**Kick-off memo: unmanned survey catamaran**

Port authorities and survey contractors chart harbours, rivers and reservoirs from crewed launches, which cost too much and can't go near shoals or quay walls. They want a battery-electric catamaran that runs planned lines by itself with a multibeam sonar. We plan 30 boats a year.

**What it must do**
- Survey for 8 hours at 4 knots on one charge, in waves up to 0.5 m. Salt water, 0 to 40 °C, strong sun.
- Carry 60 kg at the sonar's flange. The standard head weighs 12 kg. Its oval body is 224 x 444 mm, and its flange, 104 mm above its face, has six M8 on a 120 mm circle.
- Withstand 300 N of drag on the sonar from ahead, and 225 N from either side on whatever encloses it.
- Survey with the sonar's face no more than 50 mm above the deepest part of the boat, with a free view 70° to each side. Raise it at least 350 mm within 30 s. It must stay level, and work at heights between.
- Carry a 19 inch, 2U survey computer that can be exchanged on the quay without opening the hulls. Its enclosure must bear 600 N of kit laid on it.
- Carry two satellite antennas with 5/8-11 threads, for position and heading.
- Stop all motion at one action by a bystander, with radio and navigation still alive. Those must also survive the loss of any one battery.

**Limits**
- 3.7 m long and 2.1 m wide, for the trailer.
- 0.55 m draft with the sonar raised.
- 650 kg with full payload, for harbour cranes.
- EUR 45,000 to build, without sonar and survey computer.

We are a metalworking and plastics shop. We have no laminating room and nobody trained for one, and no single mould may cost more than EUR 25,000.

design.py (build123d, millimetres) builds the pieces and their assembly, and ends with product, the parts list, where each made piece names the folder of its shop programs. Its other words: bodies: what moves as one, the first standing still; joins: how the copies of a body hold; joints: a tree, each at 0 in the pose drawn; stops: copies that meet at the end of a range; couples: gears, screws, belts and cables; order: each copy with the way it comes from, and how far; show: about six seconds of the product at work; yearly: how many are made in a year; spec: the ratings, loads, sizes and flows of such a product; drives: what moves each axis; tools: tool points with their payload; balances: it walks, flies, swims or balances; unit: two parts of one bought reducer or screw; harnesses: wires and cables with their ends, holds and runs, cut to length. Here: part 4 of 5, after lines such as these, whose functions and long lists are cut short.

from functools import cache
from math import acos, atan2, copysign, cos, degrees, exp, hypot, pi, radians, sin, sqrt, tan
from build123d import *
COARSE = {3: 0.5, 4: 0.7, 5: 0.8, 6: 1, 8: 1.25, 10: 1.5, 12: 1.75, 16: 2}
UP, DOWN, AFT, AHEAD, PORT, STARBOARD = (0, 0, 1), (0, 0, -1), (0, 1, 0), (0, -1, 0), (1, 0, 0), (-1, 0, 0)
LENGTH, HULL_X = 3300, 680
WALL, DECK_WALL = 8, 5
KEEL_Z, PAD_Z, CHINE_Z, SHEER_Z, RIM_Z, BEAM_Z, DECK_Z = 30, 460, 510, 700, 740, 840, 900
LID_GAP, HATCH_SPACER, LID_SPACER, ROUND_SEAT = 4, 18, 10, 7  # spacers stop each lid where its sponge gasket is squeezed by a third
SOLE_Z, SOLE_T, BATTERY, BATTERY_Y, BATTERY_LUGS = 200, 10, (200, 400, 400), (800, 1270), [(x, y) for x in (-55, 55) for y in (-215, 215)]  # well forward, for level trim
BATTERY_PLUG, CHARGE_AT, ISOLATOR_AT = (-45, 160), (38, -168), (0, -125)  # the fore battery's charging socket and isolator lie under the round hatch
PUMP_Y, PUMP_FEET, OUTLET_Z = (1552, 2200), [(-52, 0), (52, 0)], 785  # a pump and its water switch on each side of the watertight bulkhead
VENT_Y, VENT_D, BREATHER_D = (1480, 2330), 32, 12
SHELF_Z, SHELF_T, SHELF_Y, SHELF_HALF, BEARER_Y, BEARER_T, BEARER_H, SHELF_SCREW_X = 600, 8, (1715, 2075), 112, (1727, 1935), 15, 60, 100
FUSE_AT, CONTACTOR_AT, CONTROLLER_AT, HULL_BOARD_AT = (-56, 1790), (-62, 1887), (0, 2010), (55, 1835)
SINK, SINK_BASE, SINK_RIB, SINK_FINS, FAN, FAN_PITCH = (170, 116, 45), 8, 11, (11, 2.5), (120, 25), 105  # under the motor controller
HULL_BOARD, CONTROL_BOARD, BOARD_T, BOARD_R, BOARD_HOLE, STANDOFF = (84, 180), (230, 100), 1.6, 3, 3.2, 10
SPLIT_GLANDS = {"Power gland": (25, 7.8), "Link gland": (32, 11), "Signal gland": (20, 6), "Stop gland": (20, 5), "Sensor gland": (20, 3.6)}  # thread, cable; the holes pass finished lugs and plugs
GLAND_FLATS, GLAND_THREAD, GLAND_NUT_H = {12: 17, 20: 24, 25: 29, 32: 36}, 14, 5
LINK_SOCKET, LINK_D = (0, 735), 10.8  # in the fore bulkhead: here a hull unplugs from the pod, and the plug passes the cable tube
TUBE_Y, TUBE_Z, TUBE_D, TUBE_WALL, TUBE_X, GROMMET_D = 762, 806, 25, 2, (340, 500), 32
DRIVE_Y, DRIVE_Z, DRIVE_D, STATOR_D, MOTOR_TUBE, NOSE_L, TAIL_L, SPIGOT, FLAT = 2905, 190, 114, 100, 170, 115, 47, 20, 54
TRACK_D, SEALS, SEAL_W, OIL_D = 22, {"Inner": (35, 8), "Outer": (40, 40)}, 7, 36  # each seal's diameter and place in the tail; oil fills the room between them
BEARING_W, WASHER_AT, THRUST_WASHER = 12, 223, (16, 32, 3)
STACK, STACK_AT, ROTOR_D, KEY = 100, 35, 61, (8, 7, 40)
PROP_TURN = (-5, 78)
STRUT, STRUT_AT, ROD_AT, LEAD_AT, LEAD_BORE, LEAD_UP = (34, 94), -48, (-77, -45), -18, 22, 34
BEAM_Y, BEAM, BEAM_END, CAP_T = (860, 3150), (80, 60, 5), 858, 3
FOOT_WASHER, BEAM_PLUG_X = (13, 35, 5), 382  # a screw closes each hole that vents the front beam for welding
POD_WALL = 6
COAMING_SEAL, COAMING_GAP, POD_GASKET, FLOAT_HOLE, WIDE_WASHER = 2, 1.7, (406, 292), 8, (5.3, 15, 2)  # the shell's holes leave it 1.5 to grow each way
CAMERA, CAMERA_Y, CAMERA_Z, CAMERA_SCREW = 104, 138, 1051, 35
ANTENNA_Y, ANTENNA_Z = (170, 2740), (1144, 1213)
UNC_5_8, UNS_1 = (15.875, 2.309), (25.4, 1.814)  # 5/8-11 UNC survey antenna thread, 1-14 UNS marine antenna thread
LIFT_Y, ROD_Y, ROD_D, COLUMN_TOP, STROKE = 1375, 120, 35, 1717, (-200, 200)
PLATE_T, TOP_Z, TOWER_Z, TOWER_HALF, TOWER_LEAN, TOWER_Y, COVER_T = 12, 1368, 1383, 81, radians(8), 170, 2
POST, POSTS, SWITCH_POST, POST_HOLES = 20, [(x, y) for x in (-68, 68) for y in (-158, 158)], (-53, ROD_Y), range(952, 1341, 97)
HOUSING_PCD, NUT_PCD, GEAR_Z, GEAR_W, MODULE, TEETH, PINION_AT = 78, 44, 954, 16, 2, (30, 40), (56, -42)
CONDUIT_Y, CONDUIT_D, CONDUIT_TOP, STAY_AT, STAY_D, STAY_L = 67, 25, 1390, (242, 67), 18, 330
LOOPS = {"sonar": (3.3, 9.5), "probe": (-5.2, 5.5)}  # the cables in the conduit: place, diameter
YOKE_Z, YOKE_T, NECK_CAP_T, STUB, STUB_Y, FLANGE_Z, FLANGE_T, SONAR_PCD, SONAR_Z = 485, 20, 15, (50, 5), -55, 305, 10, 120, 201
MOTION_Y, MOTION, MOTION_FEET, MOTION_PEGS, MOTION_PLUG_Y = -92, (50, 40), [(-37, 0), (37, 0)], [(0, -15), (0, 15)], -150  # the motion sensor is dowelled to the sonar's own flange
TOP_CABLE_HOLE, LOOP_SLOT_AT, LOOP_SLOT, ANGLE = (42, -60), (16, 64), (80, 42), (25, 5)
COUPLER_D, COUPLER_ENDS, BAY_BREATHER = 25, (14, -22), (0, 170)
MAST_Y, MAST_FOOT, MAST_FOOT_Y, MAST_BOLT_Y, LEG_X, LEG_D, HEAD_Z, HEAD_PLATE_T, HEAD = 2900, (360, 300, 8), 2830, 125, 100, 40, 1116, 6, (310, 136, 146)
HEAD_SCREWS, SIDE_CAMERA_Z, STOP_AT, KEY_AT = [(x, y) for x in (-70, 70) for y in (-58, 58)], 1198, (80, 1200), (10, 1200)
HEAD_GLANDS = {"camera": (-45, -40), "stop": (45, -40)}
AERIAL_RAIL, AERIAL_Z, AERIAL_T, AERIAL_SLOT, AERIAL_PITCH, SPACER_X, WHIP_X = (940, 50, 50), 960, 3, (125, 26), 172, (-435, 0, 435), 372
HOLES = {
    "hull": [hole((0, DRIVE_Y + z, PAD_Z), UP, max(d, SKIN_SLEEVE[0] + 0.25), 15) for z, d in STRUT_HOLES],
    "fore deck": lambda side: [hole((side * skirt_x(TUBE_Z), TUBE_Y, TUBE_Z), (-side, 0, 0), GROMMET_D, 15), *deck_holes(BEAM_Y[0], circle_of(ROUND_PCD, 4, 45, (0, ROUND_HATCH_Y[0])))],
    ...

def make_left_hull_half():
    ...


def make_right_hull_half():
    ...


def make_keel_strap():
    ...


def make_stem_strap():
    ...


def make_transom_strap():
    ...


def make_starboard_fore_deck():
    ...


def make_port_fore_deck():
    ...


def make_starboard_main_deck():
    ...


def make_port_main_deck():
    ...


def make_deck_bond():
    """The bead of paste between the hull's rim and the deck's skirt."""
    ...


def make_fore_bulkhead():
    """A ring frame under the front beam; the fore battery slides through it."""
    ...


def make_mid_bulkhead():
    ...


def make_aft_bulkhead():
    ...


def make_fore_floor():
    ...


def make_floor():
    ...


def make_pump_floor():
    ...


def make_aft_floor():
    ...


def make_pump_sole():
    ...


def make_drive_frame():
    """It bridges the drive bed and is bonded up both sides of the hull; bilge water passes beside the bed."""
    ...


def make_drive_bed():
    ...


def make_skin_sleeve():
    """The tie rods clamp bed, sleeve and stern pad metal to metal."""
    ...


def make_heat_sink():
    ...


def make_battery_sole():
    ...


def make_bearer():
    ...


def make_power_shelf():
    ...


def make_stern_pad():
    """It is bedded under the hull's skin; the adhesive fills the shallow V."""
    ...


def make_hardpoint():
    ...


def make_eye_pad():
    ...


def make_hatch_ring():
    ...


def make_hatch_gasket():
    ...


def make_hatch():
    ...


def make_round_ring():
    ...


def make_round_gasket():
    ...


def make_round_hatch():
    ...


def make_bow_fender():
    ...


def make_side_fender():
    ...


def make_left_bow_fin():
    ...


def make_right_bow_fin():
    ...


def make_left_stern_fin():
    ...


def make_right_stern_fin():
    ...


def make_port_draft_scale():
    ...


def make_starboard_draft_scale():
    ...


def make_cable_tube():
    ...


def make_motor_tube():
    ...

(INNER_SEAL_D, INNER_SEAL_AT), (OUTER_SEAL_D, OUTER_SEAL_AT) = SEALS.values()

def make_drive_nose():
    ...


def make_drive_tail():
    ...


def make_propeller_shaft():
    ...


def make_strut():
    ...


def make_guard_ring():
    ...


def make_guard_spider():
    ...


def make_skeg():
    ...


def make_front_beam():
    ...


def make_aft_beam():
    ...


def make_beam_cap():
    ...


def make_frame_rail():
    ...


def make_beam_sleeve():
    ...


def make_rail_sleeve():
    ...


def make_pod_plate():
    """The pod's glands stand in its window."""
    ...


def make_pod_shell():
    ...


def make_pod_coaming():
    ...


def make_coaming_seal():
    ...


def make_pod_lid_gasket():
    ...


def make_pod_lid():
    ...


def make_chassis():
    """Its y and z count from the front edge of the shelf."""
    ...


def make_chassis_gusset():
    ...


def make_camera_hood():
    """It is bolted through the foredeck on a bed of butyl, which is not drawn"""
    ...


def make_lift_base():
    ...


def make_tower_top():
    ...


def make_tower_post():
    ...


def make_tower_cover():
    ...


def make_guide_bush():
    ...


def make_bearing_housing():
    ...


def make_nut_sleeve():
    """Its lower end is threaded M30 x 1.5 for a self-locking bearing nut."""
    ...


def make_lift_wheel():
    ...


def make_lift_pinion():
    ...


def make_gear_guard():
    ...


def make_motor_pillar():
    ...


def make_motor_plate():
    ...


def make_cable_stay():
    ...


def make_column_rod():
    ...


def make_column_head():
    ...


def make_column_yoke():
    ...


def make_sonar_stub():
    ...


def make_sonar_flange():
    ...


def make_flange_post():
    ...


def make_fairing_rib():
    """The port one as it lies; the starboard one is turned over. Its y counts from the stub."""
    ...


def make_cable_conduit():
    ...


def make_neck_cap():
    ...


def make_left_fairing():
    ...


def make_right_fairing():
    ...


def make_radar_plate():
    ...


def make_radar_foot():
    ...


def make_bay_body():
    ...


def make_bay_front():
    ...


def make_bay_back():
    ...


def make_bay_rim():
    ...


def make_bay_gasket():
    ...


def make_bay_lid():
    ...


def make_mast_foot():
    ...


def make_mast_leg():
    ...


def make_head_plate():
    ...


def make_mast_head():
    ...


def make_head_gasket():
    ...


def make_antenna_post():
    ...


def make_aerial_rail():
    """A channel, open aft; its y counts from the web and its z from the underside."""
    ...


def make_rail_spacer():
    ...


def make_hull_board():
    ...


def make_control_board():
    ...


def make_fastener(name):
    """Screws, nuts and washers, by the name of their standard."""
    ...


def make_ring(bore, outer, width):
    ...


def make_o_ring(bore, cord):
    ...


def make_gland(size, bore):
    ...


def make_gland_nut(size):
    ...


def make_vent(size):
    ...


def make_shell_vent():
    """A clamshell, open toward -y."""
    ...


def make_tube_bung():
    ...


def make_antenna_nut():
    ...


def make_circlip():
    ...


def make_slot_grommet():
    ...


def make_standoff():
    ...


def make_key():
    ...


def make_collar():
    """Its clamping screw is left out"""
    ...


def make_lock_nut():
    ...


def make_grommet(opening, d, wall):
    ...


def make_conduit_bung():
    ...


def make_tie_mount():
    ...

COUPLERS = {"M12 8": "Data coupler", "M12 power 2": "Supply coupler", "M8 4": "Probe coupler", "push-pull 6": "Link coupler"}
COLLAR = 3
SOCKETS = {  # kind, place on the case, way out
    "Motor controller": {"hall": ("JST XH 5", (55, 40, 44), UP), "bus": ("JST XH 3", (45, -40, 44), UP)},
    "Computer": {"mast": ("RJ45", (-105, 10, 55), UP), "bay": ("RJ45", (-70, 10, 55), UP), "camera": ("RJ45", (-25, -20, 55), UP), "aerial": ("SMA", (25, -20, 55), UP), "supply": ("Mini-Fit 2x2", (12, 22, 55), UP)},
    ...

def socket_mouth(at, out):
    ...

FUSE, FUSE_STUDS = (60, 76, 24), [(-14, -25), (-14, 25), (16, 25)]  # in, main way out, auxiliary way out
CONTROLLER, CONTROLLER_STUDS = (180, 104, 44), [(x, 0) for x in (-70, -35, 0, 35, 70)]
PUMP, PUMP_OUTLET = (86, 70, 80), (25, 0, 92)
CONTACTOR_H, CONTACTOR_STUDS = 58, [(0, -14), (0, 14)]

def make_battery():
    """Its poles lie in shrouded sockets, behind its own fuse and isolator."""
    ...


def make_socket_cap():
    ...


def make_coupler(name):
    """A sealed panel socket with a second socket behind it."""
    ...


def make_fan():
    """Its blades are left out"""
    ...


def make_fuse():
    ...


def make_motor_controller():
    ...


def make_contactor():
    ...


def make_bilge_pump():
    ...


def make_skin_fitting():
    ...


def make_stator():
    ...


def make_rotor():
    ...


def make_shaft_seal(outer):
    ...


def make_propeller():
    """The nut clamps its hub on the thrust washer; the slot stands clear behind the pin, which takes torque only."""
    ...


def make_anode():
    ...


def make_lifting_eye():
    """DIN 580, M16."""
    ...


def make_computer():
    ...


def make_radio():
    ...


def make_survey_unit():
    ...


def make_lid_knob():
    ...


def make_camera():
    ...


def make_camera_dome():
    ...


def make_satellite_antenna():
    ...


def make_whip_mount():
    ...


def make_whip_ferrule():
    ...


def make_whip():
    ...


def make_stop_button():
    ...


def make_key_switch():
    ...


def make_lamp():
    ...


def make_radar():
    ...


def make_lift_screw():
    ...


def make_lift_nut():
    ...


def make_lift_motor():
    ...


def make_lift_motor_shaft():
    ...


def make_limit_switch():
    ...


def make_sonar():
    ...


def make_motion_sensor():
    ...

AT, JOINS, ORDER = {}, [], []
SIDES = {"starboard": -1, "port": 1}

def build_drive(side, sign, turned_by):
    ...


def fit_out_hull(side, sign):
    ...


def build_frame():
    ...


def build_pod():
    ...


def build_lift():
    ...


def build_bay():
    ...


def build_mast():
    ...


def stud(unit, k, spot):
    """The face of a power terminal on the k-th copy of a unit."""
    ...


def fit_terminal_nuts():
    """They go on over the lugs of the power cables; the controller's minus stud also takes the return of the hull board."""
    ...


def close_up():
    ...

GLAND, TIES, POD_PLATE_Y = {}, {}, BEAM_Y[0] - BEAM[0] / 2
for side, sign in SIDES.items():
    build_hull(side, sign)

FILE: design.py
ORDER.extend([{"put": ["@starboard hull"]}, {"put": ["@port hull"], "from": PORT, "travel": 100}])
for (side, sign), turned_by in zip(SIDES.items(), PROP_TURN):
    build_drive(side, sign, turned_by)
    fit_out_hull(side, sign)
for stage in (build_frame, build_pod, build_lift, build_bay, build_mast, fit_terminal_nuts, close_up):
    stage()


# Supply rails
#   PACK   48 V, 55 A (80 peak): two batteries in parallel in each hull, each behind its own 100 A fuse and isolator; 80 A fuse, then through the contactor to that hull's motor controller;
#          a 20 A way feeds the hull board
#   BAT    48 V, 10.6 A (12.6 for seconds), which either hull gives alone: ideal diode and 15 A fuse on each hull board, 2.5 mm2 link cores, to the control board
#   MAIN   BAT behind soft-starting transistors, which the key switch turns on: computer 2 A (3 A fuse), dry bay 4 A (5 A fuse), step-down 0.6 A (2 A fuse)
#   LIFT   BAT behind a 7.5 A fuse and a transistor, which RUN turns on: 4 A (6 for seconds)
#   +12V   3 A step-down in the pod: relays, contactor coils, radar, lamps and sensors (AUX, 2 A); two in each hull, on a 3 A fuse beside the link's: a bilge pump each, and the fan
#   RUN    12 V through the stop button and the watchdog relay: both contactor coils and the lift's transistor, so the button cuts all three drives; it also starts the fans
#   PoE    48 V from the computer: bow camera and radio, which feeds the side camera
# Motors and sensors
#   propeller motors and their Hall sensors: motor controllers, by "motor"; the controllers hang on the RS485 bus by "bus", "hull lead" and "link"
#   lift motor (self-locking screw, no brake) and its encoder: J5 by "Lift"; limit switches: J6 and J7 by "Limit switches"
#   radar: J8; lamps: J9; stop button and key switch: J10 by "Aft loom"; bilge pumps and their water switches: J5 and J6 of the hull boards; fans: J7
#   sonar head and sound velocity probe: survey unit, by the two loops over the lift; motion sensor: through the sonar head, by "Motion sensor"
HARNESSES = []
CUT = {  # free lengths, in the order of the runs
    "strap": [265], "battery lead": [215, 175, 215, 410], "fused": [140], "switched": [92], "feed": [195, 185], "coil": [80], "bus": [100], "fan": [265],
    "motor": [130, 570, 170, 180, 200, 175, 160, 160, 145], "hull lead": [230, 230, 175, 365], "link": [250, 520], "fore pump": [195, 440], "aft pump": [285, 395], "fore hose": [615], "aft hose": [615],
    "Computer": [130], "Bow camera": [565], "Bow aerial": [635], "Lift": [212, 515], "Limit switches": [217, 200, 222, 205, 335, 85, 125, 135, 205, 160], "Radar": [217, 575, 100, 255],
    "Lamps": [212, 560, 205, 160, 125, 150, 200, 220], "Sonar loop": [1060, 780, 285], "Probe loop": [1100, 800, 360], "Motion sensor": [52],
    "Bay net": [240], "Bay supply": [130], "Bay probe": [105], "Bay sonar": [285],
    "Aft loom": [222, 195, 266, 200, 266, 215, 207, 235, 180, 260, 310, 310, 310, 190, 240, 205, 290, 345, 335, 50, 110, 110], "Side camera": [175, 120], "Aft aerial": [270], "whip": [200, 480],
}


def xyz(vector):
    return [round(v, 2) for v in vector]


def end(copy, by, at, out, **more):
    return {"on": copy, "by": by, "at": xyz(at), "out": out, **more}


def plug(unit, name, k=1, **more):
    kind, at, out = SOCKETS[unit][name]
    mouth = Plane(AT[unit][k - 1] * Location(socket_mouth(at, out)))
    return end(f"{unit}-{k}", kind, mouth.origin, xyz(mouth.z_dir), row=xyz(mouth.x_dir), keyed="label and length", **more)


def bay_plug(name, side="outer"):
    unit, k = GLAND["bay " + name].split("-")
    return plug(unit, side, int(k))


def header(ref, board_="Control board-1"):
    return {"board": board_, "ref": ref, "keyed": "label and length"}


def lug(unit, k, spot, out):
    return end(f"{unit}-{k}", "ring M6" if unit == "Motor controller" else "ring M8", stud(unit, k, spot), out, row=UP)


def gland(name):
    kind, k = GLAND[name].split("-")
    grip = Plane(AT[kind][int(k) - 1]).offset(8)
    return {"by": GLAND[name], "at": xyz(grip.origin), "along": xyz(grip.z_dir)}


def ties(row, d, pick=slice(None)):
    """Holds named row1, row2 ... on a row of tie mounts, for a bundle of diameter d."""
    seats = [Plane(AT["Tie mount"][int(copy.split("-")[1]) - 1]).offset(6 + d / 2) for copy in TIES[row]]
    return dict([(f"{row.split()[-1]}{n}", {"tie": copy, "at": xyz(seat.origin), "along": xyz(seat.x_dir)}) for n, (copy, seat) in enumerate(zip(TIES[row], seats), 1)][pick])


COLOURS = "brown blue white green yellow grey pink red".split()


def cable(kind, d, start, finish, *cores, **more):
    """cores: net, first pin, second pin, amps, and the size of one that is heavier than the rest."""
    return {"kind": kind, "d": d, "from": start, "to": finish, **({"cores": [[net, str(a), str(b), " ".join([colour, *size]), amps] for (net, a, b, amps, *size), colour in zip(cores, COLOURS)]} if cores else {}), **more}


def straight(nets, amps):
    return [(net, n, n, amps if n < 3 else 0.05) for n, net in enumerate(nets.split(), 1)]


def harness(name, ends, holds, runs, wires=(), cables=(), after="Whip-2"):
    """Puts the cut lengths between the ends and holds of each run."""
    lengths, laid = iter(CUT[name.removeprefix("Starboard ").removeprefix("Port ")]), []
    for run in runs:
        via = []
        for item in (run["via"] if isinstance(run, dict) else run)[:-1]:
            via += [item, next(lengths)] if isinstance(item, str) else [xyz(item)]
        laid.append({**run, "via": via + run["via"][-1:]} if isinstance(run, dict) else via + run[-1:])
    HARNESSES.append({"name": name, "after": after, "ends": ends, "holds": holds, "runs": laid, "wires": list(wires), "cables": list(cables)})


def wire_hull(side, sign, k):
    at, name = lambda x, y, z: (sign * HULL_X + x, y, z), side.title()
    shelf = lambda x, y, z: at(x, SHELF_Y[0] + y, SHELF_Z + z)
    board_, controller = f"Hull board-{k}", lambda n, out: lug("Motor controller", k, CONTROLLER_STUDS[n], out)
    red, black = "16 mm2 silicone red", "16 mm2 silicone black"
    harness(name + " strap", {"a": plug("Battery", "aft", 2 * k - 1), "b": plug("Battery", "fore", 2 * k)}, {},
            [["a", at(BATTERY_PLUG[0], sum(BATTERY_Y) / 2, 755), "b"]], [["CELLS", "a.1", "b.1", red, 40], ["GND", "a.2", "b.2", black, 40]])
    harness(name + " battery lead", {"pack": plug("Battery", "aft", 2 * k), "plus": lug("Fuse", k, FUSE_STUDS[0], AHEAD), "minus": controller(1, AHEAD)}, {"g1": gland(side + " plus"), "g2": gland(side + " minus")},
            [["pack", "g1", "plus"], ["pack", "g2", "minus"]], [["CELLS", "pack.1", "plus.1", red, 80], ["GND", "pack.2", "minus.1", black, 80]])
    harness(name + " fused", {"a": lug("Fuse", k, FUSE_STUDS[1], STARBOARD), "b": lug("Contactor", k, CONTACTOR_STUDS[0], STARBOARD)}, {},
            [["a", shelf(-128, 128, 62), "b"]], [["PACK", "a.1", "b.1", "16 mm2 silicone red", 80]])
    harness(name + " switched", {"a": lug("Contactor", k, CONTACTOR_STUDS[1], AFT), "b": controller(0, AHEAD)}, {}, [["a", "b"]], [["DRIVE", "a.1", "b.1", "16 mm2 silicone red", 80]])
    harness(name + " feed", {"board": header("J1", board_), "plus": lug("Fuse", k, FUSE_STUDS[2], PORT), "minus": controller(1, (0.6, -0.8, 0))}, {},
            [["board", shelf(55, 155, 90), shelf(5, 104, 62), "plus"], ["board", shelf(45, 225, 100), "minus"]], [["PACK", "board.1", "plus.1", "AWG12 silicone red", 12], ["GND", "board.2", "minus.1", "AWG12 silicone black", 12]])
    harness(name + " coil", {"board": header("J3", board_), "coil": end(f"Contactor-{k}", "lead", at(CONTACTOR_AT[0] + 30, CONTACTOR_AT[1], 645), PORT, row=AFT, pitch=3)}, {},
            [{"via": ["board", shelf(8, 178, 54), "coil"], "cover": "twisted"}], [["RUN", "board.1", "coil.1", "AWG22 orange", 0.2], ["GND", "board.2", "coil.2", "AWG22 black", 0.2]])
    harness(name + " bus", {"board": header("J4", board_), "unit": plug("Motor controller", "bus", k)}, {}, [{"via": ["board", shelf(40, 230, 76), "unit"], "cover": "twisted"}],
            [[net, f"board.{n}", f"unit.{n}", "AWG24 " + colour, 0.05] for n, (net, colour) in enumerate((("A", "white"), ("B", "green"), ("GND", "black")), 1)])
    phases, hall, riser = "UVW", ("HALL5V", "HALL0V", "HA", "HB", "HC"), DRIVE_Y + LEAD_AT
    harness(name + " motor", {"motor": end(f"Stator-{k}", "lead", at(0, DRIVE_Y + STACK_AT - 11, DRIVE_Z + LEAD_UP), AHEAD, pitch=0), "hall": plug("Motor controller", "hall", k, fitted_in_place=True),
                              **{phase: controller(n, AFT) for n, phase in enumerate(phases, 2)}},
            {"potting": {"by": "glue", "on": f"Strut-{k}", "at": at(0, riser, DRIVE_Z + FLAT + 70), "along": UP}, "fan": {"at": shelf(70, 455, 62), "along": (-0.5, -0.85, 0)}, **ties(side + " motor", 14)},
            [["motor", at(0, riser + 8, DRIVE_Z + LEAD_UP + 4), at(0, riser, 280), "potting"], {"via": ["potting", at(0, riser, PAD_Z), at(0, riser, 535), at(80, riser - 70, 625), "motor3", "motor2", "motor1", "fan"], "cover": "braid"},
             *[["fan", tail] for tail in (*phases, "hall")]],
            [*[[phase, f"motor.{n}", phase + ".1", "10 mm2 silicone " + colour, 70] for n, (phase, colour) in enumerate(zip(phases, ("yellow", "green", "blue")), 1)],
             *[[net, f"motor.{n + 3}", f"hall.{n}", "AWG26 PTFE " + colour, 0.02] for n, (net, colour) in enumerate(zip(hall, COLOURS), 1)]])
    harness(name + " fan", {"board": header("J7", board_), "fan": end(f"Fan-{k}", "lead", at(FAN[0] / 2, CONTROLLER_AT[1], SHELF_Z - SINK[2] - 12), PORT, row=AFT, pitch=2)}, {},
            [{"via": ["board", shelf(70, 222, 60), shelf(124, 250, 25), shelf(112, 288, -45), "fan"], "cover": "twisted"}], [["FAN", "board.1", "fan.1", "AWG24 red", 0.25], ["COOL", "board.2", "fan.2", "AWG24 black", 0.25]])
    coupler = lambda face: plug("Link coupler", face, k, amps=17, mm2=2.5)
    link = lambda start, finish, leak: [cable("6x1.5 screened cable", LINK_D, start, finish, ("BAT", 1, 1, 10.6, "2.5 mm2"), (leak, 2, 2, 0.01), ("RUN", 3, 3, 0.2), ("GND", 4, 4, 10.6, "2.5 mm2"), ("A", 5, 5, 0.05), ("B", 6, 6, 0.05))]
    harness(name + " hull lead", {"hull": header("J2", board_), "wall": coupler("inner")}, {"mid": gland(side + " link"), **ties(side + " link", LINK_D)},
            [["hull", shelf(95, 10, 125), "mid", "link2", "link1", "wall"]], cables=link("hull", "wall", "LEAK"))
    harness(name + " link", {"wall": coupler("outer"), "pod": header(f"J{k}")}, {"bung": {"by": f"Tube bung-{k}", "at": (sign * (TUBE_X[1] - 6), TUBE_Y, TUBE_Z), "along": PORT}},
            [["wall", "bung", (sign * TUBE_X[0], TUBE_Y, TUBE_Z), (sign * 170, 715, 915), "pod"]], cables=link("wall", "pod", f"LEAK>LEAK{k}"))
    sole = SOLE_Z + SOLE_T
    leads = {"fore": ({"mid": gland(side + " pump")}, [shelf(50, 5, 80), "mid", at(85, PUMP_Y[0], 610)]), "aft": (ties(side + " bilge", 5.4), [shelf(100, 245, 85), "bilge1"])}
    for n, ((which, (holds, way)), y) in enumerate(zip(leads.items(), PUMP_Y), 1):
        copy = 2 * (k - 1) + n
        pump, outlet = f"Bilge pump-{copy}", Plane(AT["Skin fitting"][copy - 1]).offset(-26)
        harness(f"{name} {which} pump", {"board": header(f"J{n + 4}", board_), "pump": end(pump, "lead", at(28, y + 24, sole + PUMP[2]), UP)}, holds,
                [["board", *way, at(50, y + 24, 420), "pump"]], cables=[cable("3x0.5 cable", 5.4, "board", "pump", *straight(f"PUMP{n} GND WET{n}", 2))])
        harness(f"{name} {which} hose", {"pump": end(pump, "fitting", Vector(at(0, y, sole)) + PUMP_OUTLET + (0, 2, 0), UP), "skin": end(f"Skin fitting-{copy}", "fitting", outlet.origin + (0, 2, 0), xyz(-outlet.z_dir))}, {},
                [["pump", at(25 - sign * 15, y, 640), "skin"]], cables=[cable("PU hose", 12, "pump", "skin")])


def wire_pod():
    harness("Computer", {"board": header("J3"), "unit": plug("Computer", "supply")}, {}, [{"via": ["board", (12, 662, 885), "unit"], "cover": "twisted"}],
            [[net, f"board.{n}", f"unit.{n}", "AWG20 " + colour, amps] for (net, n, _, amps), colour in zip(straight("COMPUTER GND A B", 2), ("red", "black", "white", "green"))])
    harness("Bow camera", {"camera": end("Camera-1", "lead", (0, CAMERA_Y, CAMERA_Z), AFT), "unit": plug("Computer", "camera")}, {},
            [["camera", (-10, 480, 1010), "unit"]], cables=[cable("Cat6", 6, "camera", "unit", amps=0.1)])
    harness("Bow aerial", {"aerial": end("Satellite antenna-1", "lead", (0, ANTENNA_Y[0], ANTENNA_Z[0] + 22), DOWN), "unit": plug("Computer", "aerial", fitted_in_place=True)}, {},
            [["aerial", (0, ANTENNA_Y[0], 1090), (3, 200, 1060), (20, 480, 1010), "unit"]], cables=[cable("coax RG316", 2.5, "aerial", "unit")])


def wire_lift():
    gearbox = (PINION_AT[0] - 18, LIFT_Y + PINION_AT[1] - 32, 1012)
    harness("Lift", {"board": header("J5"), "motor": end("Lift motor-1", "lead", gearbox, AHEAD)}, {"wall": gland("pod lift")}, [["board", (115, 745, 920), "wall", (50, 1170, 1005), "motor"]],
            cables=[cable("5x1 cable", 7.7, "board", "motor", ("M1", 1, 1, 6), ("M2", 4, 2, 6), ("PULSE", 5, 3, 0.01), ("AUX", 6, 4, 0.02), ("GND", 7, 5, 0.02))])
    switch = lambda k, z: end(f"Limit switch-{k}", "lead", (SWITCH_POST[0] + POST / 2 + 6, LIFT_Y + SWITCH_POST[1] - 10, z), AHEAD)
    harness("Limit switches", {"J6": header("J6"), "J7": header("J7"), "low": switch(1, POST_HOLES[0] + 5), "top": switch(2, POST_HOLES[-1] - 5)},
            {"g6": gland("pod top switch"), "g7": gland("pod low switch"), "pair": {"at": (0, 1010, 955), "along": AFT}, **ties("base", 6), **ties("switch", 3.5)},
            [["J6", (0, 750, 930), "g6", "pair"], ["J7", (28, 750, 930), "g7", "pair"], {"via": ["pair", (-38, 1215, 945), "base1", "base2"], "cover": "sleeve"}, ["base2", (-52, 1455, 960), "low"],
             ["base2", "switch1", "switch2", (-46, 1465, 1290), "top"]],
            cables=[cable("3x0.14 cable", 3.5, ref, to, *straight("AUX GND " + to.upper(), 0.02)) for ref, to in (("J6", "top"), ("J7", "low"))])
    x, y = TOP_CABLE_HOLE[0], LIFT_Y + TOP_CABLE_HOLE[1]
    harness("Radar", {"board": header("J8"), "radar": plug("Radar", "bus")}, {"wall": gland("pod radar"), **ties("radar", 5.3)},
            [["board", (88, 748, 925), "wall", (38, 1190, 1060), (52, 1240, 1110), "radar1", "radar2", (x, y, TOP_Z), (x, y, 1420), "radar"]], cables=[cable("4x0.25 screened cable", 5.3, "board", "radar", *straight("AUX GND A B", 0.7))])
    lamps = {f"{colour.lower()}{n}": end(f"{colour} lamp-{n}", "lead", (place * Pos(0, 0, -20)).position, AFT) for colour in ("Red", "Green") for n, place in enumerate(AT[colour + " lamp"], 1)}
    cores = [("AUX" if n < 5 else "RED" if n < 7 else "GREEN", n, n, 0.02) for n in range(1, 9)]
    harness("Lamps", {"board": header("J9"), "fan": {"by": "splice", "at": (-x, y, 1400), "along": UP}, **lamps}, {"wall": gland("pod lamps"), **ties("lamps", 5.2)},
            [["board", (58, 748, 925), "wall", (-30, 1200, 980), (-52, 1242, 1020), "lamps1", "lamps2", (-x, y, TOP_Z), "fan"], *[["fan", lamp] for lamp in lamps]],
            cables=[cable("8x0.14 cable", 5.2, "board", "fan", *cores),
                    *[cable("2x0.14 cable", 3.5, "fan", lamp, *[(cores[pin - 1][0], pin, pole, 0.02) for pole, pin in ((1, n), (2, n + 4))]) for n, lamp in enumerate(lamps, 1)]])
    y = LIFT_Y + CONDUIT_Y
    for (name, (off, d)), crown, tie_z, amps in zip(LOOPS.items(), (1625, 1655), (1215, 1232), (1.3, 0.1)):
        harness(name.title() + " loop", {"head": plug("Sonar", name), "unit": bay_plug(name)},
                {"bung": {"by": "Conduit bung-1", "at": (0, y + off, CONDUIT_TOP - 5), "along": UP}, "stay": {"tie": "Cable stay-1", "at": (STAY_AT[0] - (STAY_D + d) / 2, y + off, tie_z), "along": UP}},
                [["head", (0, y + off, YOKE_Z - YOKE_T), (0, y + off, DECK_Z), "bung", (20, y + off, crown - 65), (110, y + off, crown), (212, y + off, 1560), "stay", "unit"]], cables=[cable("screened robot cable", d, "head", "unit", amps=amps)], after="Cable stay-1")
    lead = (0, LIFT_Y + STUB_Y + MOTION_Y - MOTION[0] / 2, FLANGE_Z + FLANGE_T + 30)
    harness("Motion sensor", {"sensor": end("Motion sensor-1", "lead", lead, AHEAD), "head": plug("Sonar", "motion")}, {}, [["sensor", "head"]], cables=[cable("4x0.14 cable", 3.8, "sensor", "head", amps=0.1)])


def wire_bay():
    for name, kind, d, amps, way, more in (("net", "Cat6", 6, 0.05, [(-100, 1790, 1070)], {}), ("supply", "2x0.75 cable", 5.6, 4, [], {}),
                                           ("probe", "screened cable", 5.5, 0.1, [], {}), ("sonar", "screened cable", 9.5, 1.3, [], {"exit": AHEAD})):
        cores = straight("BAY GND", amps) if name == "supply" else []
        harness("Bay " + name, {"wall": bay_plug(name, "inner"), "unit": plug("Survey unit", name, **more)}, {}, [["wall", *way, "unit"]], cables=[cable(kind, d, "wall", "unit", *cores, amps=amps)])


def wire_mast():
    back = lambda copy, spot: end(copy, "screw", (spot[0], MAST_Y + HEAD[1] / 2 - 36, spot[1]), AHEAD, row=PORT, pitch=10, after="Button nut-2")
    loop = [(net, n, n, 0.5) for n, net in enumerate(("KEY", "GND", "AUX", "STOP"), 1)]
    harness("Aft loom", {"J10": header("J10"), "J4": header("J4"), "to mast": plug("Computer", "mast"), "to bay": plug("Computer", "bay"), "bay net": bay_plug("net"),
                         "bay power": bay_plug("supply"), "radio": plug("Radio", "net"), "fan": {"by": "strip", "at": (HEAD_GLANDS["stop"][0], MAST_Y + HEAD_GLANDS["stop"][1], 1150), "along": UP},
                         "key": back("Key switch-1", KEY_AT), "stop": back("Stop button-1", STOP_AT)},
            {**{f"g{n}": gland(name) for n, name in enumerate(("pod stop", "pod mast", "pod bay net", "pod bay power", "head stop"), 1)},
             "trunk": {"at": (-150, 1000, 940), "along": (-0.5, 0.85, -0.2)}, **ties("rail", 14, slice(2)), **ties("rail", 9.5, slice(2, None)), **ties("foot", 4.8)},
            [["J10", (-118, 748, 925), "g1", "trunk"], ["to mast", (-105, 660, 945), "g2", "trunk"], ["to bay", (-70, 660, 945), "g3", "trunk"], ["J4", (-30, 748, 925), "g4", "trunk"],
             {"via": ["trunk", (-195, 1080, 905), "rail1", "rail2", "rail3", "rail4", "rail5", "rail6"], "cover": "ties"},
             ["rail2", (-196, 1490, 955), "bay net"], ["rail2", (-196, 1495, 925), "bay power"], ["rail6", (-180, 2570, 915), "radio"],
             ["rail6", (-190, 2620, 915), (-126, 2690, 925), "foot1", (-70, 2858, 950), (30, 2860, 1010), "g5", "fan"], ["fan", "key"], ["fan", "stop"]],
            [[net, f"fan.{n}", f"{'key' if n < 3 else 'stop'}.{2 - n % 2}", "0.25 mm2 " + COLOURS[n - 1], amps] for net, n, _, amps in loop],
            [cable("4x0.25 cable", 4.8, "J10", "fan", *loop), cable("Cat6", 6, "to mast", "radio", amps=0.5), cable("Cat6", 6, "to bay", "bay net"), cable("2x0.75 cable", 5.6, "J4", "bay power", *straight("BAY GND", 4))])
    harness("Side camera", {"camera": end("Camera-2", "lead", (-HEAD[0] / 2, MAST_Y, SIDE_CAMERA_Z), PORT), "radio": plug("Radio", "camera")}, {"plate": gland("head camera")},
            [["camera", "plate", "radio"]], cables=[cable("Cat6", 6, "camera", "radio", amps=0.1)])
    harness("Aft aerial", {"aerial": end("Satellite antenna-2", "lead", (0, ANTENNA_Y[1], ANTENNA_Z[1] + 22), DOWN), "radio": plug("Radio", "aerial", fitted_in_place=True)}, {},
            [["aerial", "radio"]], cables=[cable("coax RG316", 2.5, "aerial", "radio")])
    for k, (side, sign) in enumerate(SIDES.items(), 1):
        harness(side.title() + " whip", {"whip": end(f"Whip mount-{k}", "lead", (sign * (WHIP_X - 11), BEAM_Y[1], 1165), (-sign, 0, 0)), "radio": plug("Radio", side)}, ties("aerial", 5, slice(k - 1, k)),
                [["whip", (sign * 315, BEAM_Y[1], 1100), f"aerial{k}", (sign * 90, 3080, 990), (sign * 35, 2940, 935), "radio"]], cables=[cable("coax RG58", 5, "whip", "radio")])


for k, (side, sign) in enumerate(SIDES.items(), 1):
    wire_hull(side, sign, k)
for stage in (wire_pod, wire_lift, wire_bay, wire_mast):
    stage()


def copies(name, piece):
    return [place * piece for place in AT[name]]


if __name__ == "__main__":
    assembly = Compound(children=[
        *copies("Right hull half", make_right_hull_half()),  # Right hull half
        *copies("Fore floor", make_fore_floor()),  # Fore floor
        *copies("Floor", make_floor()),  # Floor
        *copies("Fore bulkhead", make_fore_bulkhead()),  # Fore bulkhead
        *copies("Battery sole", make_battery_sole()),  # Battery sole
        *copies("Mid bulkhead", make_mid_bulkhead()),  # Mid bulkhead
        *copies("Aft bulkhead", make_aft_bulkhead()),  # Aft bulkhead
        *copies("Bearer", make_bearer()),  # Bearer
        *copies("Stern pad", make_stern_pad()),  # Stern pad
        *copies("Left hull half", make_left_hull_half()),  # Left hull half
        *copies("Tie mount", make_tie_mount()),  # Tie mount
        *copies("Bilge pump", make_bilge_pump()),  # Bilge pump
        *copies("Cap screw M5x12", make_fastener("ISO4762 M5x12")),  # Cap screw M5x12
        *copies("Hardpoint", make_hardpoint()),  # Hardpoint
        *copies("Starboard fore deck", make_starboard_fore_deck()),  # Starboard fore deck
        *copies("Round ring", make_round_ring()),  # Round ring
        *copies("Starboard main deck", make_starboard_main_deck()),  # Starboard main deck
        *copies("Hatch ring", make_hatch_ring()),  # Hatch ring
        *copies("Skin fitting", make_skin_fitting()),  # Skin fitting
        *copies("Thin nut M16", make_fastener("ISO4035 M16x1.5")),  # Thin nut M16
        *copies("Left bow fin", make_left_bow_fin()),  # Left bow fin
        *copies("Left stern fin", make_left_stern_fin()),  # Left stern fin
        *copies("Right bow fin", make_right_bow_fin()),  # Right bow fin
        *copies("Right stern fin", make_right_stern_fin()),  # Right stern fin
        *copies("Starboard draft scale", make_starboard_draft_scale()),  # Starboard draft scale
        *copies("Bow fender", make_bow_fender()),  # Bow fender
        *copies("Side fender", make_side_fender()),  # Side fender
        *copies("Hull grommet", make_grommet(TUBE_D - 1, GROMMET_D, DECK_WALL)),  # Hull grommet
        *copies("Port fore deck", make_port_fore_deck()),  # Port fore deck
        *copies("Port main deck", make_port_main_deck()),  # Port main deck
        *copies("Port draft scale", make_port_draft_scale()),  # Port draft scale
        *copies("Propeller shaft", make_propeller_shaft()),  # Propeller shaft
        *copies("Rotor key", make_key()),  # Rotor key
        *copies("Rotor", make_rotor()),  # Rotor
        *copies("Front bearing inner", make_ring(17, 24.4, 12)),  # Front bearing inner
        *copies("Front bearing outer", make_ring(24.5, 40, 12)),  # Front bearing outer
        *copies("Aft bearing inner", make_ring(25, 32, BEARING_W)),  # Aft bearing inner
        *copies("Aft bearing outer", make_ring(32.1, 47, BEARING_W)),  # Aft bearing outer
        *copies("Drive nose", make_drive_nose()),  # Drive nose
        *copies("O-ring", make_o_ring(95, 3)),  # O-ring
        *copies("Drive tail", make_drive_tail()),  # Drive tail
        *copies("Guard ring", make_guard_ring()),  # Guard ring
        *copies("Guard spider", make_guard_spider()),  # Guard spider
        *copies("Motor tube", make_motor_tube()),  # Motor tube
        *copies("Stator", make_stator()),  # Stator
        *copies("Sunk screw M4x14", make_fastener("ISO10642 M4x14")),  # Sunk screw M4x14
        *copies("Skeg", make_skeg()),  # Skeg
        *copies("Bolt M6x30", make_fastener("ISO4017 M6x30")),  # Bolt M6x30
        *copies("Button screw M5x12", make_fastener("ISO7380 M5x12")),  # Button screw M5x12
        *copies("Anode", make_anode()),  # Anode
        *copies("Cap screw M6x16", make_fastener("ISO4762 M6x16")),  # Cap screw M6x16
        *copies("Drive pin", make_fastener("ISO2338 6x40")),  # Drive pin
        *copies("Propeller", make_propeller()),  # Propeller
        *copies("Washer M12", make_fastener("ISO7089 M12")),  # Washer M12
        *copies("Lock nut M12", make_fastener("ISO7040 M12")),  # Lock nut M12
        *copies("Tie rod", make_fastener("ROD M10x285")),  # Tie rod
        *copies("Bolt seal", make_o_ring(12, 2)),  # Bolt seal
        *copies("Lead seal", make_o_ring(24, 2)),  # Lead seal
        *copies("Strut", make_strut()),  # Strut
        *copies("Washer M10", make_fastener("ISO7089 M10")),  # Washer M10
        *copies("Lock nut M10", make_fastener("ISO7040 M10")),  # Lock nut M10
        *copies("Power shelf", make_power_shelf()),  # Power shelf
        *copies("Fuse", make_fuse()),  # Fuse
        *copies("Contactor", make_contactor()),  # Contactor
        *copies("Motor controller", make_motor_controller()),  # Motor controller
        *copies("Standoff", make_standoff()),  # Standoff
        *copies("Hull board", make_hull_board()),  # Hull board
        *copies("Button screw M3x6", make_fastener("ISO7380 M3x6")),  # Button screw M3x6
        *copies("Tapping screw 4.2x19", make_fastener("TAPPING 4.2x19")),  # Tapping screw 4.2x19
        *copies("Battery", make_battery()),  # Battery
        *copies("Front beam", make_front_beam()),  # Front beam
        *copies("Frame rail", make_frame_rail()),  # Frame rail
        *copies("Aft beam", make_aft_beam()),  # Aft beam
        *copies("Beam cap", make_beam_cap()),  # Beam cap
        *copies("Beam sleeve", make_beam_sleeve()),  # Beam sleeve
        *copies("Rail sleeve", make_rail_sleeve()),  # Rail sleeve
        *copies("Pod plate", make_pod_plate()),  # Pod plate
        *copies("Eye pad", make_eye_pad()),  # Eye pad
        *copies("Bolt M12x110", make_fastener("ISO4017 M12x110")),  # Bolt M12x110
        *copies("Bolt M12x90", make_fastener("ISO4017 M12x90")),  # Bolt M12x90
        *copies("Lifting eye", make_lifting_eye()),  # Lifting eye
        *copies("Pod shell", make_pod_shell()),  # Pod shell
        *copies("Pod coaming", make_pod_coaming()),  # Pod coaming
        *copies("Camera hood", make_camera_hood()),  # Camera hood
        *copies("Camera", make_camera()),  # Camera
        *copies("Camera dome", make_camera_dome()),  # Camera dome
        *copies("Tapping screw 3.5x25", make_fastener("TAPPING 3.5x25")),  # Tapping screw 3.5x25
        *copies("Antenna stud", make_ring(9, UNC_5_8[0], 36)),  # Antenna stud
        *copies("Satellite antenna", make_satellite_antenna()),  # Satellite antenna
        *copies("Pod grommet", make_grommet(TUBE_D - 1, GROMMET_D, POD_WALL)),  # Pod grommet
        *copies("Cable tube", make_cable_tube()),  # Cable tube
        *copies("Chassis", make_chassis()),  # Chassis
        *copies("Nut M3", make_fastener("ISO4032 M3")),  # Nut M3
        *copies("Control board", make_control_board()),  # Control board
        *copies("Computer", make_computer()),  # Computer
        *copies("Cap screw M5x16", make_fastener("ISO4762 M5x16")),  # Cap screw M5x16
        *copies("Lock nut M5", make_fastener("ISO7040 M5")),  # Lock nut M5
        *copies("Sealing washer M8", make_ring(8.7, 16, 1)),  # Sealing washer M8
        *copies("Bolt M8x35", make_fastener("ISO4017 M8x35")),  # Bolt M8x35
        *copies("Lock nut M8", make_fastener("ISO7040 M8")),  # Lock nut M8
        *copies("Lift base", make_lift_base()),  # Lift base
        *copies("Guide bush", make_guide_bush()),  # Guide bush
        *copies("Circlip", make_circlip()),  # Circlip
        *copies("Nut sleeve", make_nut_sleeve()),  # Nut sleeve
        *copies("Bearing housing", make_bearing_housing()),  # Bearing housing
        *copies("Lift bearing inner", make_ring(30, 40, 13)),  # Lift bearing inner
        *copies("Lift bearing outer", make_ring(40.1, 55, 13)),  # Lift bearing outer
        *copies("Bearing nut", make_lock_nut()),  # Bearing nut
        *copies("Cap screw M5x20", make_fastener("ISO4762 M5x20")),  # Cap screw M5x20
        *copies("Lift wheel", make_lift_wheel()),  # Lift wheel
        *copies("Lift nut", make_lift_nut()),  # Lift nut
        *copies("Lift screw", make_lift_screw()),  # Lift screw
        *copies("Cap screw M5x35", make_fastener("ISO4762 M5x35")),  # Cap screw M5x35
        *copies("Gear guard", make_gear_guard()),  # Gear guard
        *copies("Washer M5", make_fastener("ISO7089 M5")),  # Washer M5
        *copies("Motor pillar", make_motor_pillar()),  # Motor pillar
        *copies("Tower post", make_tower_post()),  # Tower post
        *copies("Sunk screw M6x25", make_fastener("ISO10642 M6x25")),  # Sunk screw M6x25
        *copies("Motor plate", make_motor_plate()),  # Motor plate
        *copies("Lift motor", make_lift_motor()),  # Lift motor
        *copies("Lift motor shaft", make_lift_motor_shaft()),  # Lift motor shaft
        *copies("Sunk screw M5x16", make_fastener("ISO10642 M5x16")),  # Sunk screw M5x16
        *copies("Lift pinion", make_lift_pinion()),  # Lift pinion
        *copies("Set screw M5x10", make_fastener("ISO4026 M5x10")),  # Set screw M5x10
        *copies("Limit switch", make_limit_switch()),  # Limit switch
        *copies("Column rod", make_column_rod()),  # Column rod
        *copies("Collar", make_collar()),  # Collar
        *copies("Tower top", make_tower_top()),  # Tower top
        *copies("Tower grommet", make_grommet(16, 26, PLATE_T)),  # Tower grommet
        *copies("Slot grommet", make_slot_grommet()),  # Slot grommet
        *copies("Column head", make_column_head()),  # Column head
        *copies("Sunk screw M8x25", make_fastener("ISO10642 M8x25")),  # Sunk screw M8x25
        *copies("Neck cap", make_neck_cap()),  # Neck cap
        *copies("Column yoke", make_column_yoke()),  # Column yoke
        *copies("Sonar stub", make_sonar_stub()),  # Sonar stub
        *copies("Sonar flange", make_sonar_flange()),  # Sonar flange
        *copies("Cable conduit", make_cable_conduit()),  # Cable conduit
        *copies("Conduit bung", make_conduit_bung()),  # Conduit bung
        *copies("Cap screw M10x30", make_fastener("ISO4762 M10x30")),  # Cap screw M10x30
        *copies("Radar foot", make_radar_foot()),  # Radar foot
        *copies("Radar plate", make_radar_plate()),  # Radar plate
        *copies("Radar", make_radar()),  # Radar
        *copies("Red lamp", make_lamp()),  # Red lamp
        *copies("Green lamp", make_lamp()),  # Green lamp
        *copies("Thin nut M8", make_fastener("ISO4035 M8x0.75")),  # Thin nut M8
        *copies("Bolt M8x90", make_fastener("ISO4017 M8x90")),  # Bolt M8x90
        *copies("Washer M8", make_fastener("ISO7089 M8")),  # Washer M8
        *copies("Sonar", make_sonar()),  # Sonar
        *copies("Bolt M8x25", make_fastener("ISO4017 M8x25")),  # Bolt M8x25
        *copies("Bay body", make_bay_body()),  # Bay body
        *copies("Bay front", make_bay_front()),  # Bay front
        *copies("Bay back", make_bay_back()),  # Bay back
        *copies("Bay rim", make_bay_rim()),  # Bay rim
        *copies("Survey unit", make_survey_unit()),  # Survey unit
        *copies("Sealing washer M5", make_ring(5.7, 10, 1)),  # Sealing washer M5
        *copies("Bolt M8x80", make_fastener("ISO4017 M8x80")),  # Bolt M8x80
        *copies("Mast foot", make_mast_foot()),  # Mast foot
        *copies("Radio", make_radio()),  # Radio
        *copies("Mast leg", make_mast_leg()),  # Mast leg
        *copies("Head plate", make_head_plate()),  # Head plate
        *copies("Mast head", make_mast_head()),  # Mast head
        *copies("Stop button", make_stop_button()),  # Stop button
        *copies("Button nut", make_ring(22, 29, 6)),  # Button nut
        *copies("Key switch", make_key_switch()),  # Key switch
        *copies("Head gasket", make_head_gasket()),  # Head gasket
        *copies("Antenna nut", make_antenna_nut()),  # Antenna nut
        *copies("Antenna post", make_antenna_post()),  # Antenna post
        *copies("Rail spacer", make_rail_spacer()),  # Rail spacer
        *copies("Aerial rail", make_aerial_rail()),  # Aerial rail
        *copies("Bolt M8x140", make_fastener("ISO4017 M8x140")),  # Bolt M8x140
        *copies("Whip mount", make_whip_mount()),  # Whip mount

        *copies("Whip ferrule", make_whip_ferrule()),  # Whip ferrule
        *copies("Whip", make_whip()),  # Whip
        *copies("Nut M8", make_fastener("ISO4032 M8")),  # Nut M8
        *copies("Nut M6", make_fastener("ISO4032 M6")),  # Nut M6
        *copies("Tower cover", make_tower_cover()),  # Tower cover
        *copies("Black screw M5x12", make_fastener("ISO7380 M5x12")),  # Black screw M5x12
        *copies("Cable stay", make_cable_stay()),  # Cable stay
        *copies("Left fairing", make_left_fairing()),  # Left fairing
        *copies("Right fairing", make_right_fairing()),  # Right fairing
        *copies("Pod lid gasket", make_pod_lid_gasket()),  # Pod lid gasket
        *copies("Lid spacer", make_ring(6.4, LID_SPACER, LID_GAP)),  # Lid spacer
        *copies("Pod lid", make_pod_lid()),  # Pod lid
        *copies("Lid knob", make_lid_knob()),  # Lid knob
        *copies("Bay gasket", make_bay_gasket()),  # Bay gasket
        *copies("Bay lid", make_bay_lid()),  # Bay lid
        *copies("Button screw M6x16", make_fastener("ISO7380 M6x16")),  # Button screw M6x16
        *copies("Hatch gasket", make_hatch_gasket()),  # Hatch gasket
        *copies("Hatch spacer", make_ring(6.4, HATCH_SPACER, LID_GAP)),  # Hatch spacer
        *copies("Hatch", make_hatch()),  # Hatch
        *copies("Button screw M6x20", make_fastener("ISO7380 M6x20")),  # Button screw M6x20
        *copies("Round gasket", make_round_gasket()),  # Round gasket
        *copies("Round hatch", make_round_hatch()),  # Round hatch
        *copies("Washer M6", make_fastener("ISO7089 M6")),  # Washer M6
        *copies("Button screw M6x25", make_fastener("ISO7380 M6x25")),  # Button screw M6x25
        *copies("Keel strap", make_keel_strap()),  # Keel strap
        *copies("Deck bond", make_deck_bond()),  # Deck bond
        *copies("Stem strap", make_stem_strap()),  # Stem strap
        *copies("Transom strap", make_transom_strap()),  # Transom strap
        *copies("Pump floor", make_pump_floor()),  # Pump floor
        *copies("Aft floor", make_aft_floor()),  # Aft floor
        *copies("Pump sole", make_pump_sole()),  # Pump sole
        *copies("Drive bed", make_drive_bed()),  # Drive bed
        *copies("Drive frame", make_drive_frame()),  # Drive frame
        *copies("Skin sleeve", make_skin_sleeve()),  # Skin sleeve
        *copies("Heat sink", make_heat_sink()),  # Heat sink
        *copies("Fan", make_fan()),  # Fan
        *copies("Socket cap", make_socket_cap()),  # Socket cap
        *copies("Coaming seal", make_coaming_seal()),  # Coaming seal
        *copies("Tube bung", make_tube_bung()),  # Tube bung
        *copies("Chassis gusset", make_chassis_gusset()),  # Chassis gusset
        *copies("Flange post", make_flange_post()),  # Flange post
        *copies("Fairing rib", make_fairing_rib()),  # Fairing rib
        *copies("Motion sensor", make_motion_sensor()),  # Motion sensor
        *copies("Shell vent", make_shell_vent()),  # Shell vent
        *copies("Power gland", make_gland(*SPLIT_GLANDS["Power gland"])),  # Power gland
        *copies("Link gland", make_gland(*SPLIT_GLANDS["Link gland"])),  # Link gland
        *copies("Signal gland", make_gland(*SPLIT_GLANDS["Signal gland"])),  # Signal gland
        *copies("Stop gland", make_gland(*SPLIT_GLANDS["Stop gland"])),  # Stop gland
        *copies("Sensor gland", make_gland(*SPLIT_GLANDS["Sensor gland"])),  # Sensor gland
        *copies("Gland nut M12", make_gland_nut(12)),  # Gland nut M12
        *copies("Gland nut M20", make_gland_nut(20)),  # Gland nut M20
        *copies("Gland nut M25", make_gland_nut(25)),  # Gland nut M25
        *copies("Gland nut M32", make_gland_nut(32)),  # Gland nut M32
        *copies("Link coupler", make_coupler("Link coupler")),  # Link coupler
        *copies("Data coupler", make_coupler("Data coupler")),  # Data coupler
        *copies("Supply coupler", make_coupler("Supply coupler")),  # Supply coupler
        *copies("Probe coupler", make_coupler("Probe coupler")),  # Probe coupler
        *copies("Relief vent", make_vent(VENT_D)),  # Relief vent
        *copies("Breather", make_vent(BREATHER_D)),  # Breather
        *copies("Inner shaft seal", make_shaft_seal(INNER_SEAL_D)),  # Inner shaft seal
        *copies("Outer shaft seal", make_shaft_seal(OUTER_SEAL_D)),  # Outer shaft seal
        *copies("Thrust washer", make_ring(*THRUST_WASHER)),  # Thrust washer
        *copies("Contact washer", make_ring(6.4, 12, 1)),  # Contact washer
        *copies("Wide washer M5", make_ring(*WIDE_WASHER)),  # Wide washer M5
        *copies("Wide washer M12", make_ring(*FOOT_WASHER)),  # Wide washer M12
        *copies("Battery stop", make_fastener("ISO2338 10x30")),  # Battery stop
        *copies("Oil plug", make_fastener("ISO4026 M6x8")),  # Oil plug
        *copies("Beam plug", make_fastener("ISO7380 M8x12")),  # Beam plug
        *copies("Cap screw M4x35", make_fastener("ISO4762 M4x35")),  # Cap screw M4x35
        *copies("Cap screw M5x30", make_fastener("ISO4762 M5x30")),  # Cap screw M5x30
        *copies("Cap screw M8x30", make_fastener("ISO4762 M8x30")),  # Cap screw M8x30
        *copies("Cap screw M10x35", make_fastener("ISO4762 M10x35")),  # Cap screw M10x35
        *copies("Sunk screw M5x30", make_fastener("ISO10642 M5x30")),  # Sunk screw M5x30
        *copies("Tapping screw 3.5x9.5", make_fastener("TAPPING 3.5x9.5")),  # Tapping screw 3.5x9.5
    ])

ORANGE, BLACK, GREY, STEEL, ALLOY, RUBBER = "#e8400c paint", "#222222 paint", "#8e8f91 paint", "stainless steel", "aluminium", "black rubber"
SHEET, PLATE, MARINE, EPDM = "aluminium 5052-H32", "aluminium 6061-T6", "stainless steel 316", "rubber EPDM"
MADE = {
    ("ASA", ORANGE): "Left hull half, Right hull half, Starboard fore deck, Port fore deck, Starboard main deck, Port main deck, Left fairing, Right fairing",
    ("ASA", "light grey plastic"): "Fore bulkhead, Mid bulkhead, Aft bulkhead, Fore floor, Floor, Pump floor, Aft floor, Bearer, Keel strap, Stem strap, Transom strap, Drive frame, Fairing rib",
    ("HDPE", "#e8400c plastic"): "Pod shell",
    ("PA12", ORANGE): "Round hatch, Camera hood, Neck cap, Mast head",
    ("PA12", BLACK): "Left bow fin, Right bow fin, Left stern fin, Right stern fin",
    ("PA12", "grey plastic"): "Gear guard",
    ("PA12", "#b9b9b9 paint"): "Port draft scale, Starboard draft scale",
    (EPDM, RUBBER): "Coaming seal",
    ("aluminium 6063-T6", "black anodised aluminium"): "Heat sink",
    ("foam", "#2e2e2e plastic"): "Bow fender, Side fender",  # self-skinned polyurethane
    ("PVC", "#4a4d52 plastic"): "Cable tube",
    ("acetal (POM)", "black plastic"): "Guide bush, Lift wheel",
    ("foam", RUBBER): "Hatch gasket, Round gasket, Pod lid gasket, Bay gasket, Head gasket",  # closed-cell EPDM sponge
    (PLATE, ALLOY): "Battery sole, Pump sole, Drive bed, Skin sleeve, Power shelf, Hardpoint, Hatch ring, Round ring, Lift base, Tower top, Tower post, Bearing housing, Motor pillar, Motor plate, Cable stay, "
                    "Column yoke, Sonar stub, Sonar flange, Flange post, Radar foot, Antenna post, Rail spacer",
    (PLATE, ORANGE): "Front beam, Aft beam, Beam cap, Frame rail, Beam sleeve, Rail sleeve, Pod plate, Eye pad, Pod coaming, Bay front, Bay back, Bay rim, Mast foot, Head plate",
    (PLATE, BLACK): "Motor tube, Drive nose, Drive tail, Strut, Skeg, Mast leg",
    (PLATE, "black anodised aluminium"): "Stern pad",
    (PLATE, "#2b2f66 paint"): "Cable conduit",
    (SHEET, ORANGE): "Hatch, Pod lid, Bay body, Bay lid",
    (SHEET, GREY): "Tower cover",
    (SHEET, "#555555 paint"): "Radar plate",
    (SHEET, ALLOY): "Chassis, Chassis gusset",
    (MARINE, STEEL): "Propeller shaft, Nut sleeve, Lift pinion, Column rod, Column head",
    (MARINE, BLACK): "Guard ring, Guard spider",
    (MARINE, ORANGE): "Aerial rail",
    ("FR4", "green plastic"): "Hull board, Control board",
}
FASTENERS = {  # A4-70 stainless; those in tapped metal are set with medium threadlocker, which no join lists
    **{f"Cap screw {size}": f"ISO4762 {size}" for size in ("M4x35", "M5x12", "M5x16", "M5x20", "M5x30", "M5x35", "M6x16", "M8x30", "M10x30", "M10x35")},
    **{f"Button screw {size}": f"ISO7380 {size}" for size in ("M3x6", "M5x12", "M6x16", "M6x20", "M6x25")},
    **{f"Sunk screw {size}": f"ISO10642 {size}" for size in ("M4x14", "M5x16", "M5x30", "M6x25", "M8x25")},
    **{f"Bolt {size}": f"ISO4017 {size}" for size in ("M6x30", "M8x25", "M8x35", "M8x80", "M8x90", "M8x140", "M12x90", "M12x110")},
    **{f"Tapping screw {size}": f"TAPPING {size}" for size in ("3.5x9.5", "3.5x25", "4.2x19")},
    **{f"Lock nut {size}": f"ISO7040 {size}" for size in ("M5", "M8", "M10", "M12")},
    **{f"Nut {size}": f"ISO4032 {size}" for size in ("M3", "M6", "M8")},
    **{f"Washer {size}": f"ISO7089 {size}" for size in ("M5", "M6", "M8", "M10", "M12")},
    "Black screw M5x12": "ISO7380 M5x12", "Set screw M5x10": "ISO4026 M5x10", "Thin nut M8": "ISO4035 M8x0.75", "Thin nut M16": "ISO4035 M16x1.5",
    "Tie rod": "ROD M10x285", "Drive pin": "ISO2338 6x40", "Battery stop": "ISO2338 10x30", "Oil plug": "ISO4026 M6x8", "Beam plug": "ISO7380 M8x12",
}


def thread(male, d, pitch, z0, z1, spots=((0, 0),)):
    return [{"male": male, "d": d, "pitch": pitch, "from": [x, y, z0], "to": [x, y, z1]} for x, y in spots]


def studs(size, height, spots):
    return thread(True, size, COARSE[size], height + 8, height + 24, spots)


def made(name, material, finish):
    """Pieces that studs screw into list their threads."""
    taps = [h for h in HOLES[name.lower()] if h.get("tap", 0) >= 10] if name in ("Antenna post", "Drive nose") else []
    threads = [{"male": False, "d": h["tap"], "pitch": h.get("pitch") or COARSE[h["tap"]], "from": h["at"], "to": tuple(Vector(h["at"]) + Vector(h["along"]) * h["tap_depth"])} for h in taps]
    return {"folder": name.lower().replace(" ", "_"), "material": material, "finish": finish, **({"threads": threads} if threads else {})}


def bought(name, finish, grams, threads=None, **more):
    return {"bought": name, "finish": finish, "grams": grams, **({"threads": threads} if threads else {}), **more}


MOTOR, GEARMOTOR = "frameless brushless motor 100 x 100, 48 V 2 kW 1300 rpm, with Hall sensors", "worm gear motor 48 V 150 W 7.5:1, IP66, with pulse encoder"
LEAD_SCREW, IP_CAMERA, WHIP = "lead screw Tr20x4 in 316, ends machined, with bronze flange nut", "dome camera IP67, PoE 5 W", "glass-fibre whip antenna 1.1 m, 1-14 ferrule"
BOUGHT = {
    **{name: bought(f"split cable gland M{size}x1.5 with a slit insert for cables of {bore - 1:g} to {bore:g}, IP68, with sealing ring", "black plastic", size - 8, thread(True, size, 1.5, 0, -GLAND_THREAD)) for name, (size, bore) in SPLIT_GLANDS.items()},
    **{f"Gland nut M{size}": bought(f"gland lock nut M{size}x1.5, nickel-plated brass", "chrome", round(size / 2.5), thread(False, size, 1.5, 0, GLAND_NUT_H)) for size in GLAND_FLATS},
    **{name: bought(f"panel feed-through socket {kind}, IP68, M25x1.5 with sealing ring", "chrome", 70, thread(True, COUPLER_D, 1.5, 0, COUPLER_ENDS[1] + COLLAR)) for kind, name in COUPLERS.items()},
    "Relief vent": bought("membrane vent M32x1.5 with burst relief, IP68, with sealing ring", "black plastic", 16, thread(True, VENT_D, 1.5, 0, -GLAND_THREAD)),
    "Breather": bought("membrane vent M12x1.5, IP68, with sealing ring", "black plastic", 4, thread(True, BREATHER_D, 1.5, 0, -GLAND_THREAD)),
    "Shell vent": bought("clamshell vent 22x56 with membrane, A4", "chrome", 18),
    "Thrust washer": bought("propeller thrust washer 16x32x3, A4", STEEL, 14, material=MARINE),
    "Contact washer": bought("toothed contact washer 6.4x12x1, A4", STEEL, 0.6, material=MARINE),
    "Wide washer M5": bought("heavy washer DIN 7349 5.3x15x2, A4", STEEL, 2.5, material=MARINE),
    "Wide washer M12": bought("heavy washer DIN 6340 13x35x5, A4", STEEL, 33, material=MARINE),
    "Propeller": bought("three-blade outboard propeller 292 x 220, cast aluminium, coated, 16 bore with pin slot", "#c8101c paint", 740, material="aluminium A356"),
    "Fan": bought("fan 120x25 12 V 3 W, IP68", "black plastic", 190),
    "Deck bond": bought("two-part structural methacrylate adhesive paste, gap-filling to 4 mm", "light grey plastic", 260, material="resin"),
    "Socket cap": bought("dust cap for SB175 socket", RUBBER, 20, material=EPDM),
    "Tube bung": bought("slit sealing insert 21 for an 11 cable", RUBBER, 6, material=EPDM),
    "Motion sensor": bought("subsea inertial motion sensor 12 V 1 W, with two locating pins", "#30343a paint", 220),
    **{name: {"bought": "ORING " + size, "material": "rubber NBR"} for name, size in (("O-ring", "95x3"), ("Bolt seal", "12x2"), ("Lead seal", "24x2"))},
    "Sealing washer M5": bought("bonded washer 5.7x10x1, A4 with vulcanised lip", STEEL, 0.4, material=MARINE),
    "Sealing washer M8": bought("bonded washer 8.7x16x1, A4 with vulcanised lip", STEEL, 1, material=MARINE),
    "Hatch spacer": bought("spacer 6.4x18x4, A4", STEEL, 7, material=MARINE),
    "Lid spacer": bought("spacer 6.4x10x4, A4", STEEL, 1.5, material=MARINE),
    "Circlip": bought("circlip DIN 471 45x1.75, stainless", STEEL, 7),
    "Antenna nut": bought("thin nut 5/8-11, A4", STEEL, 22, thread(False, *UNC_5_8, 0, 9.5)),
    "Tower grommet": bought("grommet 16 in 26, for a 12 wall", RUBBER, 6, material=EPDM),
    "Slot grommet": bought("oblong grommet 76x38 in 80x42, for a 12 wall", RUBBER, 11, material=EPDM),
    **{f"{name} bearing {ring}": {"bought": f"BEARING {number}"} for name, number in (("Front", 6203), ("Aft", 6005)) for ring in ("inner", "outer")},
    "Lift bearing inner": bought("ball bearing S6006-2RS 30x55x13", STEEL, 45),
    "Lift bearing outer": bought("ball bearing S6006-2RS 30x55x13", STEEL, 70),
    "Bearing nut": bought("bearing lock nut GUK M30x1.5 with nylon insert, stainless", STEEL, 50, thread(False, 30, 1.5, 0, 10.7)),
    "Standoff": bought("hexagon spacer M3x10 male-female", "brass", 2, thread(True, 3, 0.5, 0, -6) + thread(False, 3, 0.5, STANDOFF, STANDOFF - 7)),
    "Rotor key": bought("parallel key DIN 6885 A 8x7x40", STEEL, 17),
    **{name + " shaft seal": bought(f"rotary shaft seal {TRACK_D}x{outer}x{SEAL_W} with stainless spring", RUBBER, 8, material="rubber NBR") for name, (outer, _) in SEALS.items()},
    "Collar": bought("clamp collar 35x57x16 with its screw, stainless", "#4a4a4a paint", 190),
    "Hull grommet": bought("grommet 24 in 32, for a 5 wall", RUBBER, 8, material=EPDM),
    "Pod grommet": bought("grommet 24 in 32, for a 6 wall", RUBBER, 7, material=EPDM),
    "Conduit bung": bought("slit two-hole sealing insert 21", RUBBER, 4, material=EPDM),
    "Battery": bought("lithium polymer battery pack 48 V 4500 Wh in a sealed hard case, with handle, two shrouded sockets, 100 A fuse, isolator, capped charging socket, BMS protection and thermistor", "#3a3f47 paint", 42000),
    "Fuse": bought("two-way holder with bolt-down fuses 80 A and 20 A, 58 V", "black plastic", 170, studs(8, FUSE[2], FUSE_STUDS)),
    "Contactor": bought("sealed contactor 200 A with precharge, 12 V 2 W coil", "black plastic", 430, studs(8, CONTACTOR_H, CONTACTOR_STUDS)),
    "Motor controller": bought("brushless motor controller 48 V 100 A, RS485", ALLOY, 1300, studs(6, CONTROLLER[2], CONTROLLER_STUDS)),
    "Bilge pump": bought("self-priming bilge pump 12 V 24 W with water switch and suction pipe", "white plastic", 620),
    "Skin fitting": bought("skin fitting M16x1.5 for 12 hose", ORANGE, 12, thread(True, 16, 1.5, 0, -26), material="PA6-GF30"),
    "Stator": bought(MOTOR, "copper", 3700),
    "Rotor": bought(MOTOR, "steel", 1800),
    "Anode": bought("disc anode 50", "zinc", 140, material="zinc"),
    "Lifting eye": bought("eye bolt DIN 580 M16, A4", "chrome", 280, thread(True, 16, 2, 0, -27)),
    "Computer": bought("navigation computer 48 V 60 W with GNSS receiver and PoE switch", "#30343a paint", 1900),
    "Radio": bought("data radio and hand-control receiver with GNSS heading receiver, IP67, PoE 20 W", "light grey paint", 1100),
    "Survey unit": bought("sonar interface and survey computer, 19 inch 2 U, 48 V 120 W", "#30343a paint", 6500),
    "Lid knob": bought("flanged wing screw M6x20, A4", "chrome", 60, thread(True, 6, 1, 0, -20)),
    "Camera": bought(IP_CAMERA, "white plastic", 380),
    "Camera dome": bought(IP_CAMERA, "#1c1e20 plastic", 40),
    "Satellite antenna": bought("GNSS survey antenna 170, 5/8-11, centre lead", "#d9dcdf plastic", 480, thread(False, *UNC_5_8, 0, 22)),
    "Antenna stud": bought("hollow threaded nipple 5/8-11 x 36, A4", STEEL, 35, thread(True, *UNC_5_8, 0, 36)),
    "Whip mount": bought("marine antenna mount 1-14 with M12 stud and coax lead, A4", STEEL, 700, thread(True, 12, 1.75, 0, -20) + thread(True, *UNS_1, 225, 245)),
    "Whip ferrule": bought(WHIP, STEEL, 150, thread(False, *UNS_1, 0, 22)),
    "Whip": bought(WHIP, "white plastic", 260),
    "Stop button": bought("latching emergency stop button 22 mm, IP67, 1 NC", "red plastic", 60, thread(True, 22, 1, 0, -36)),
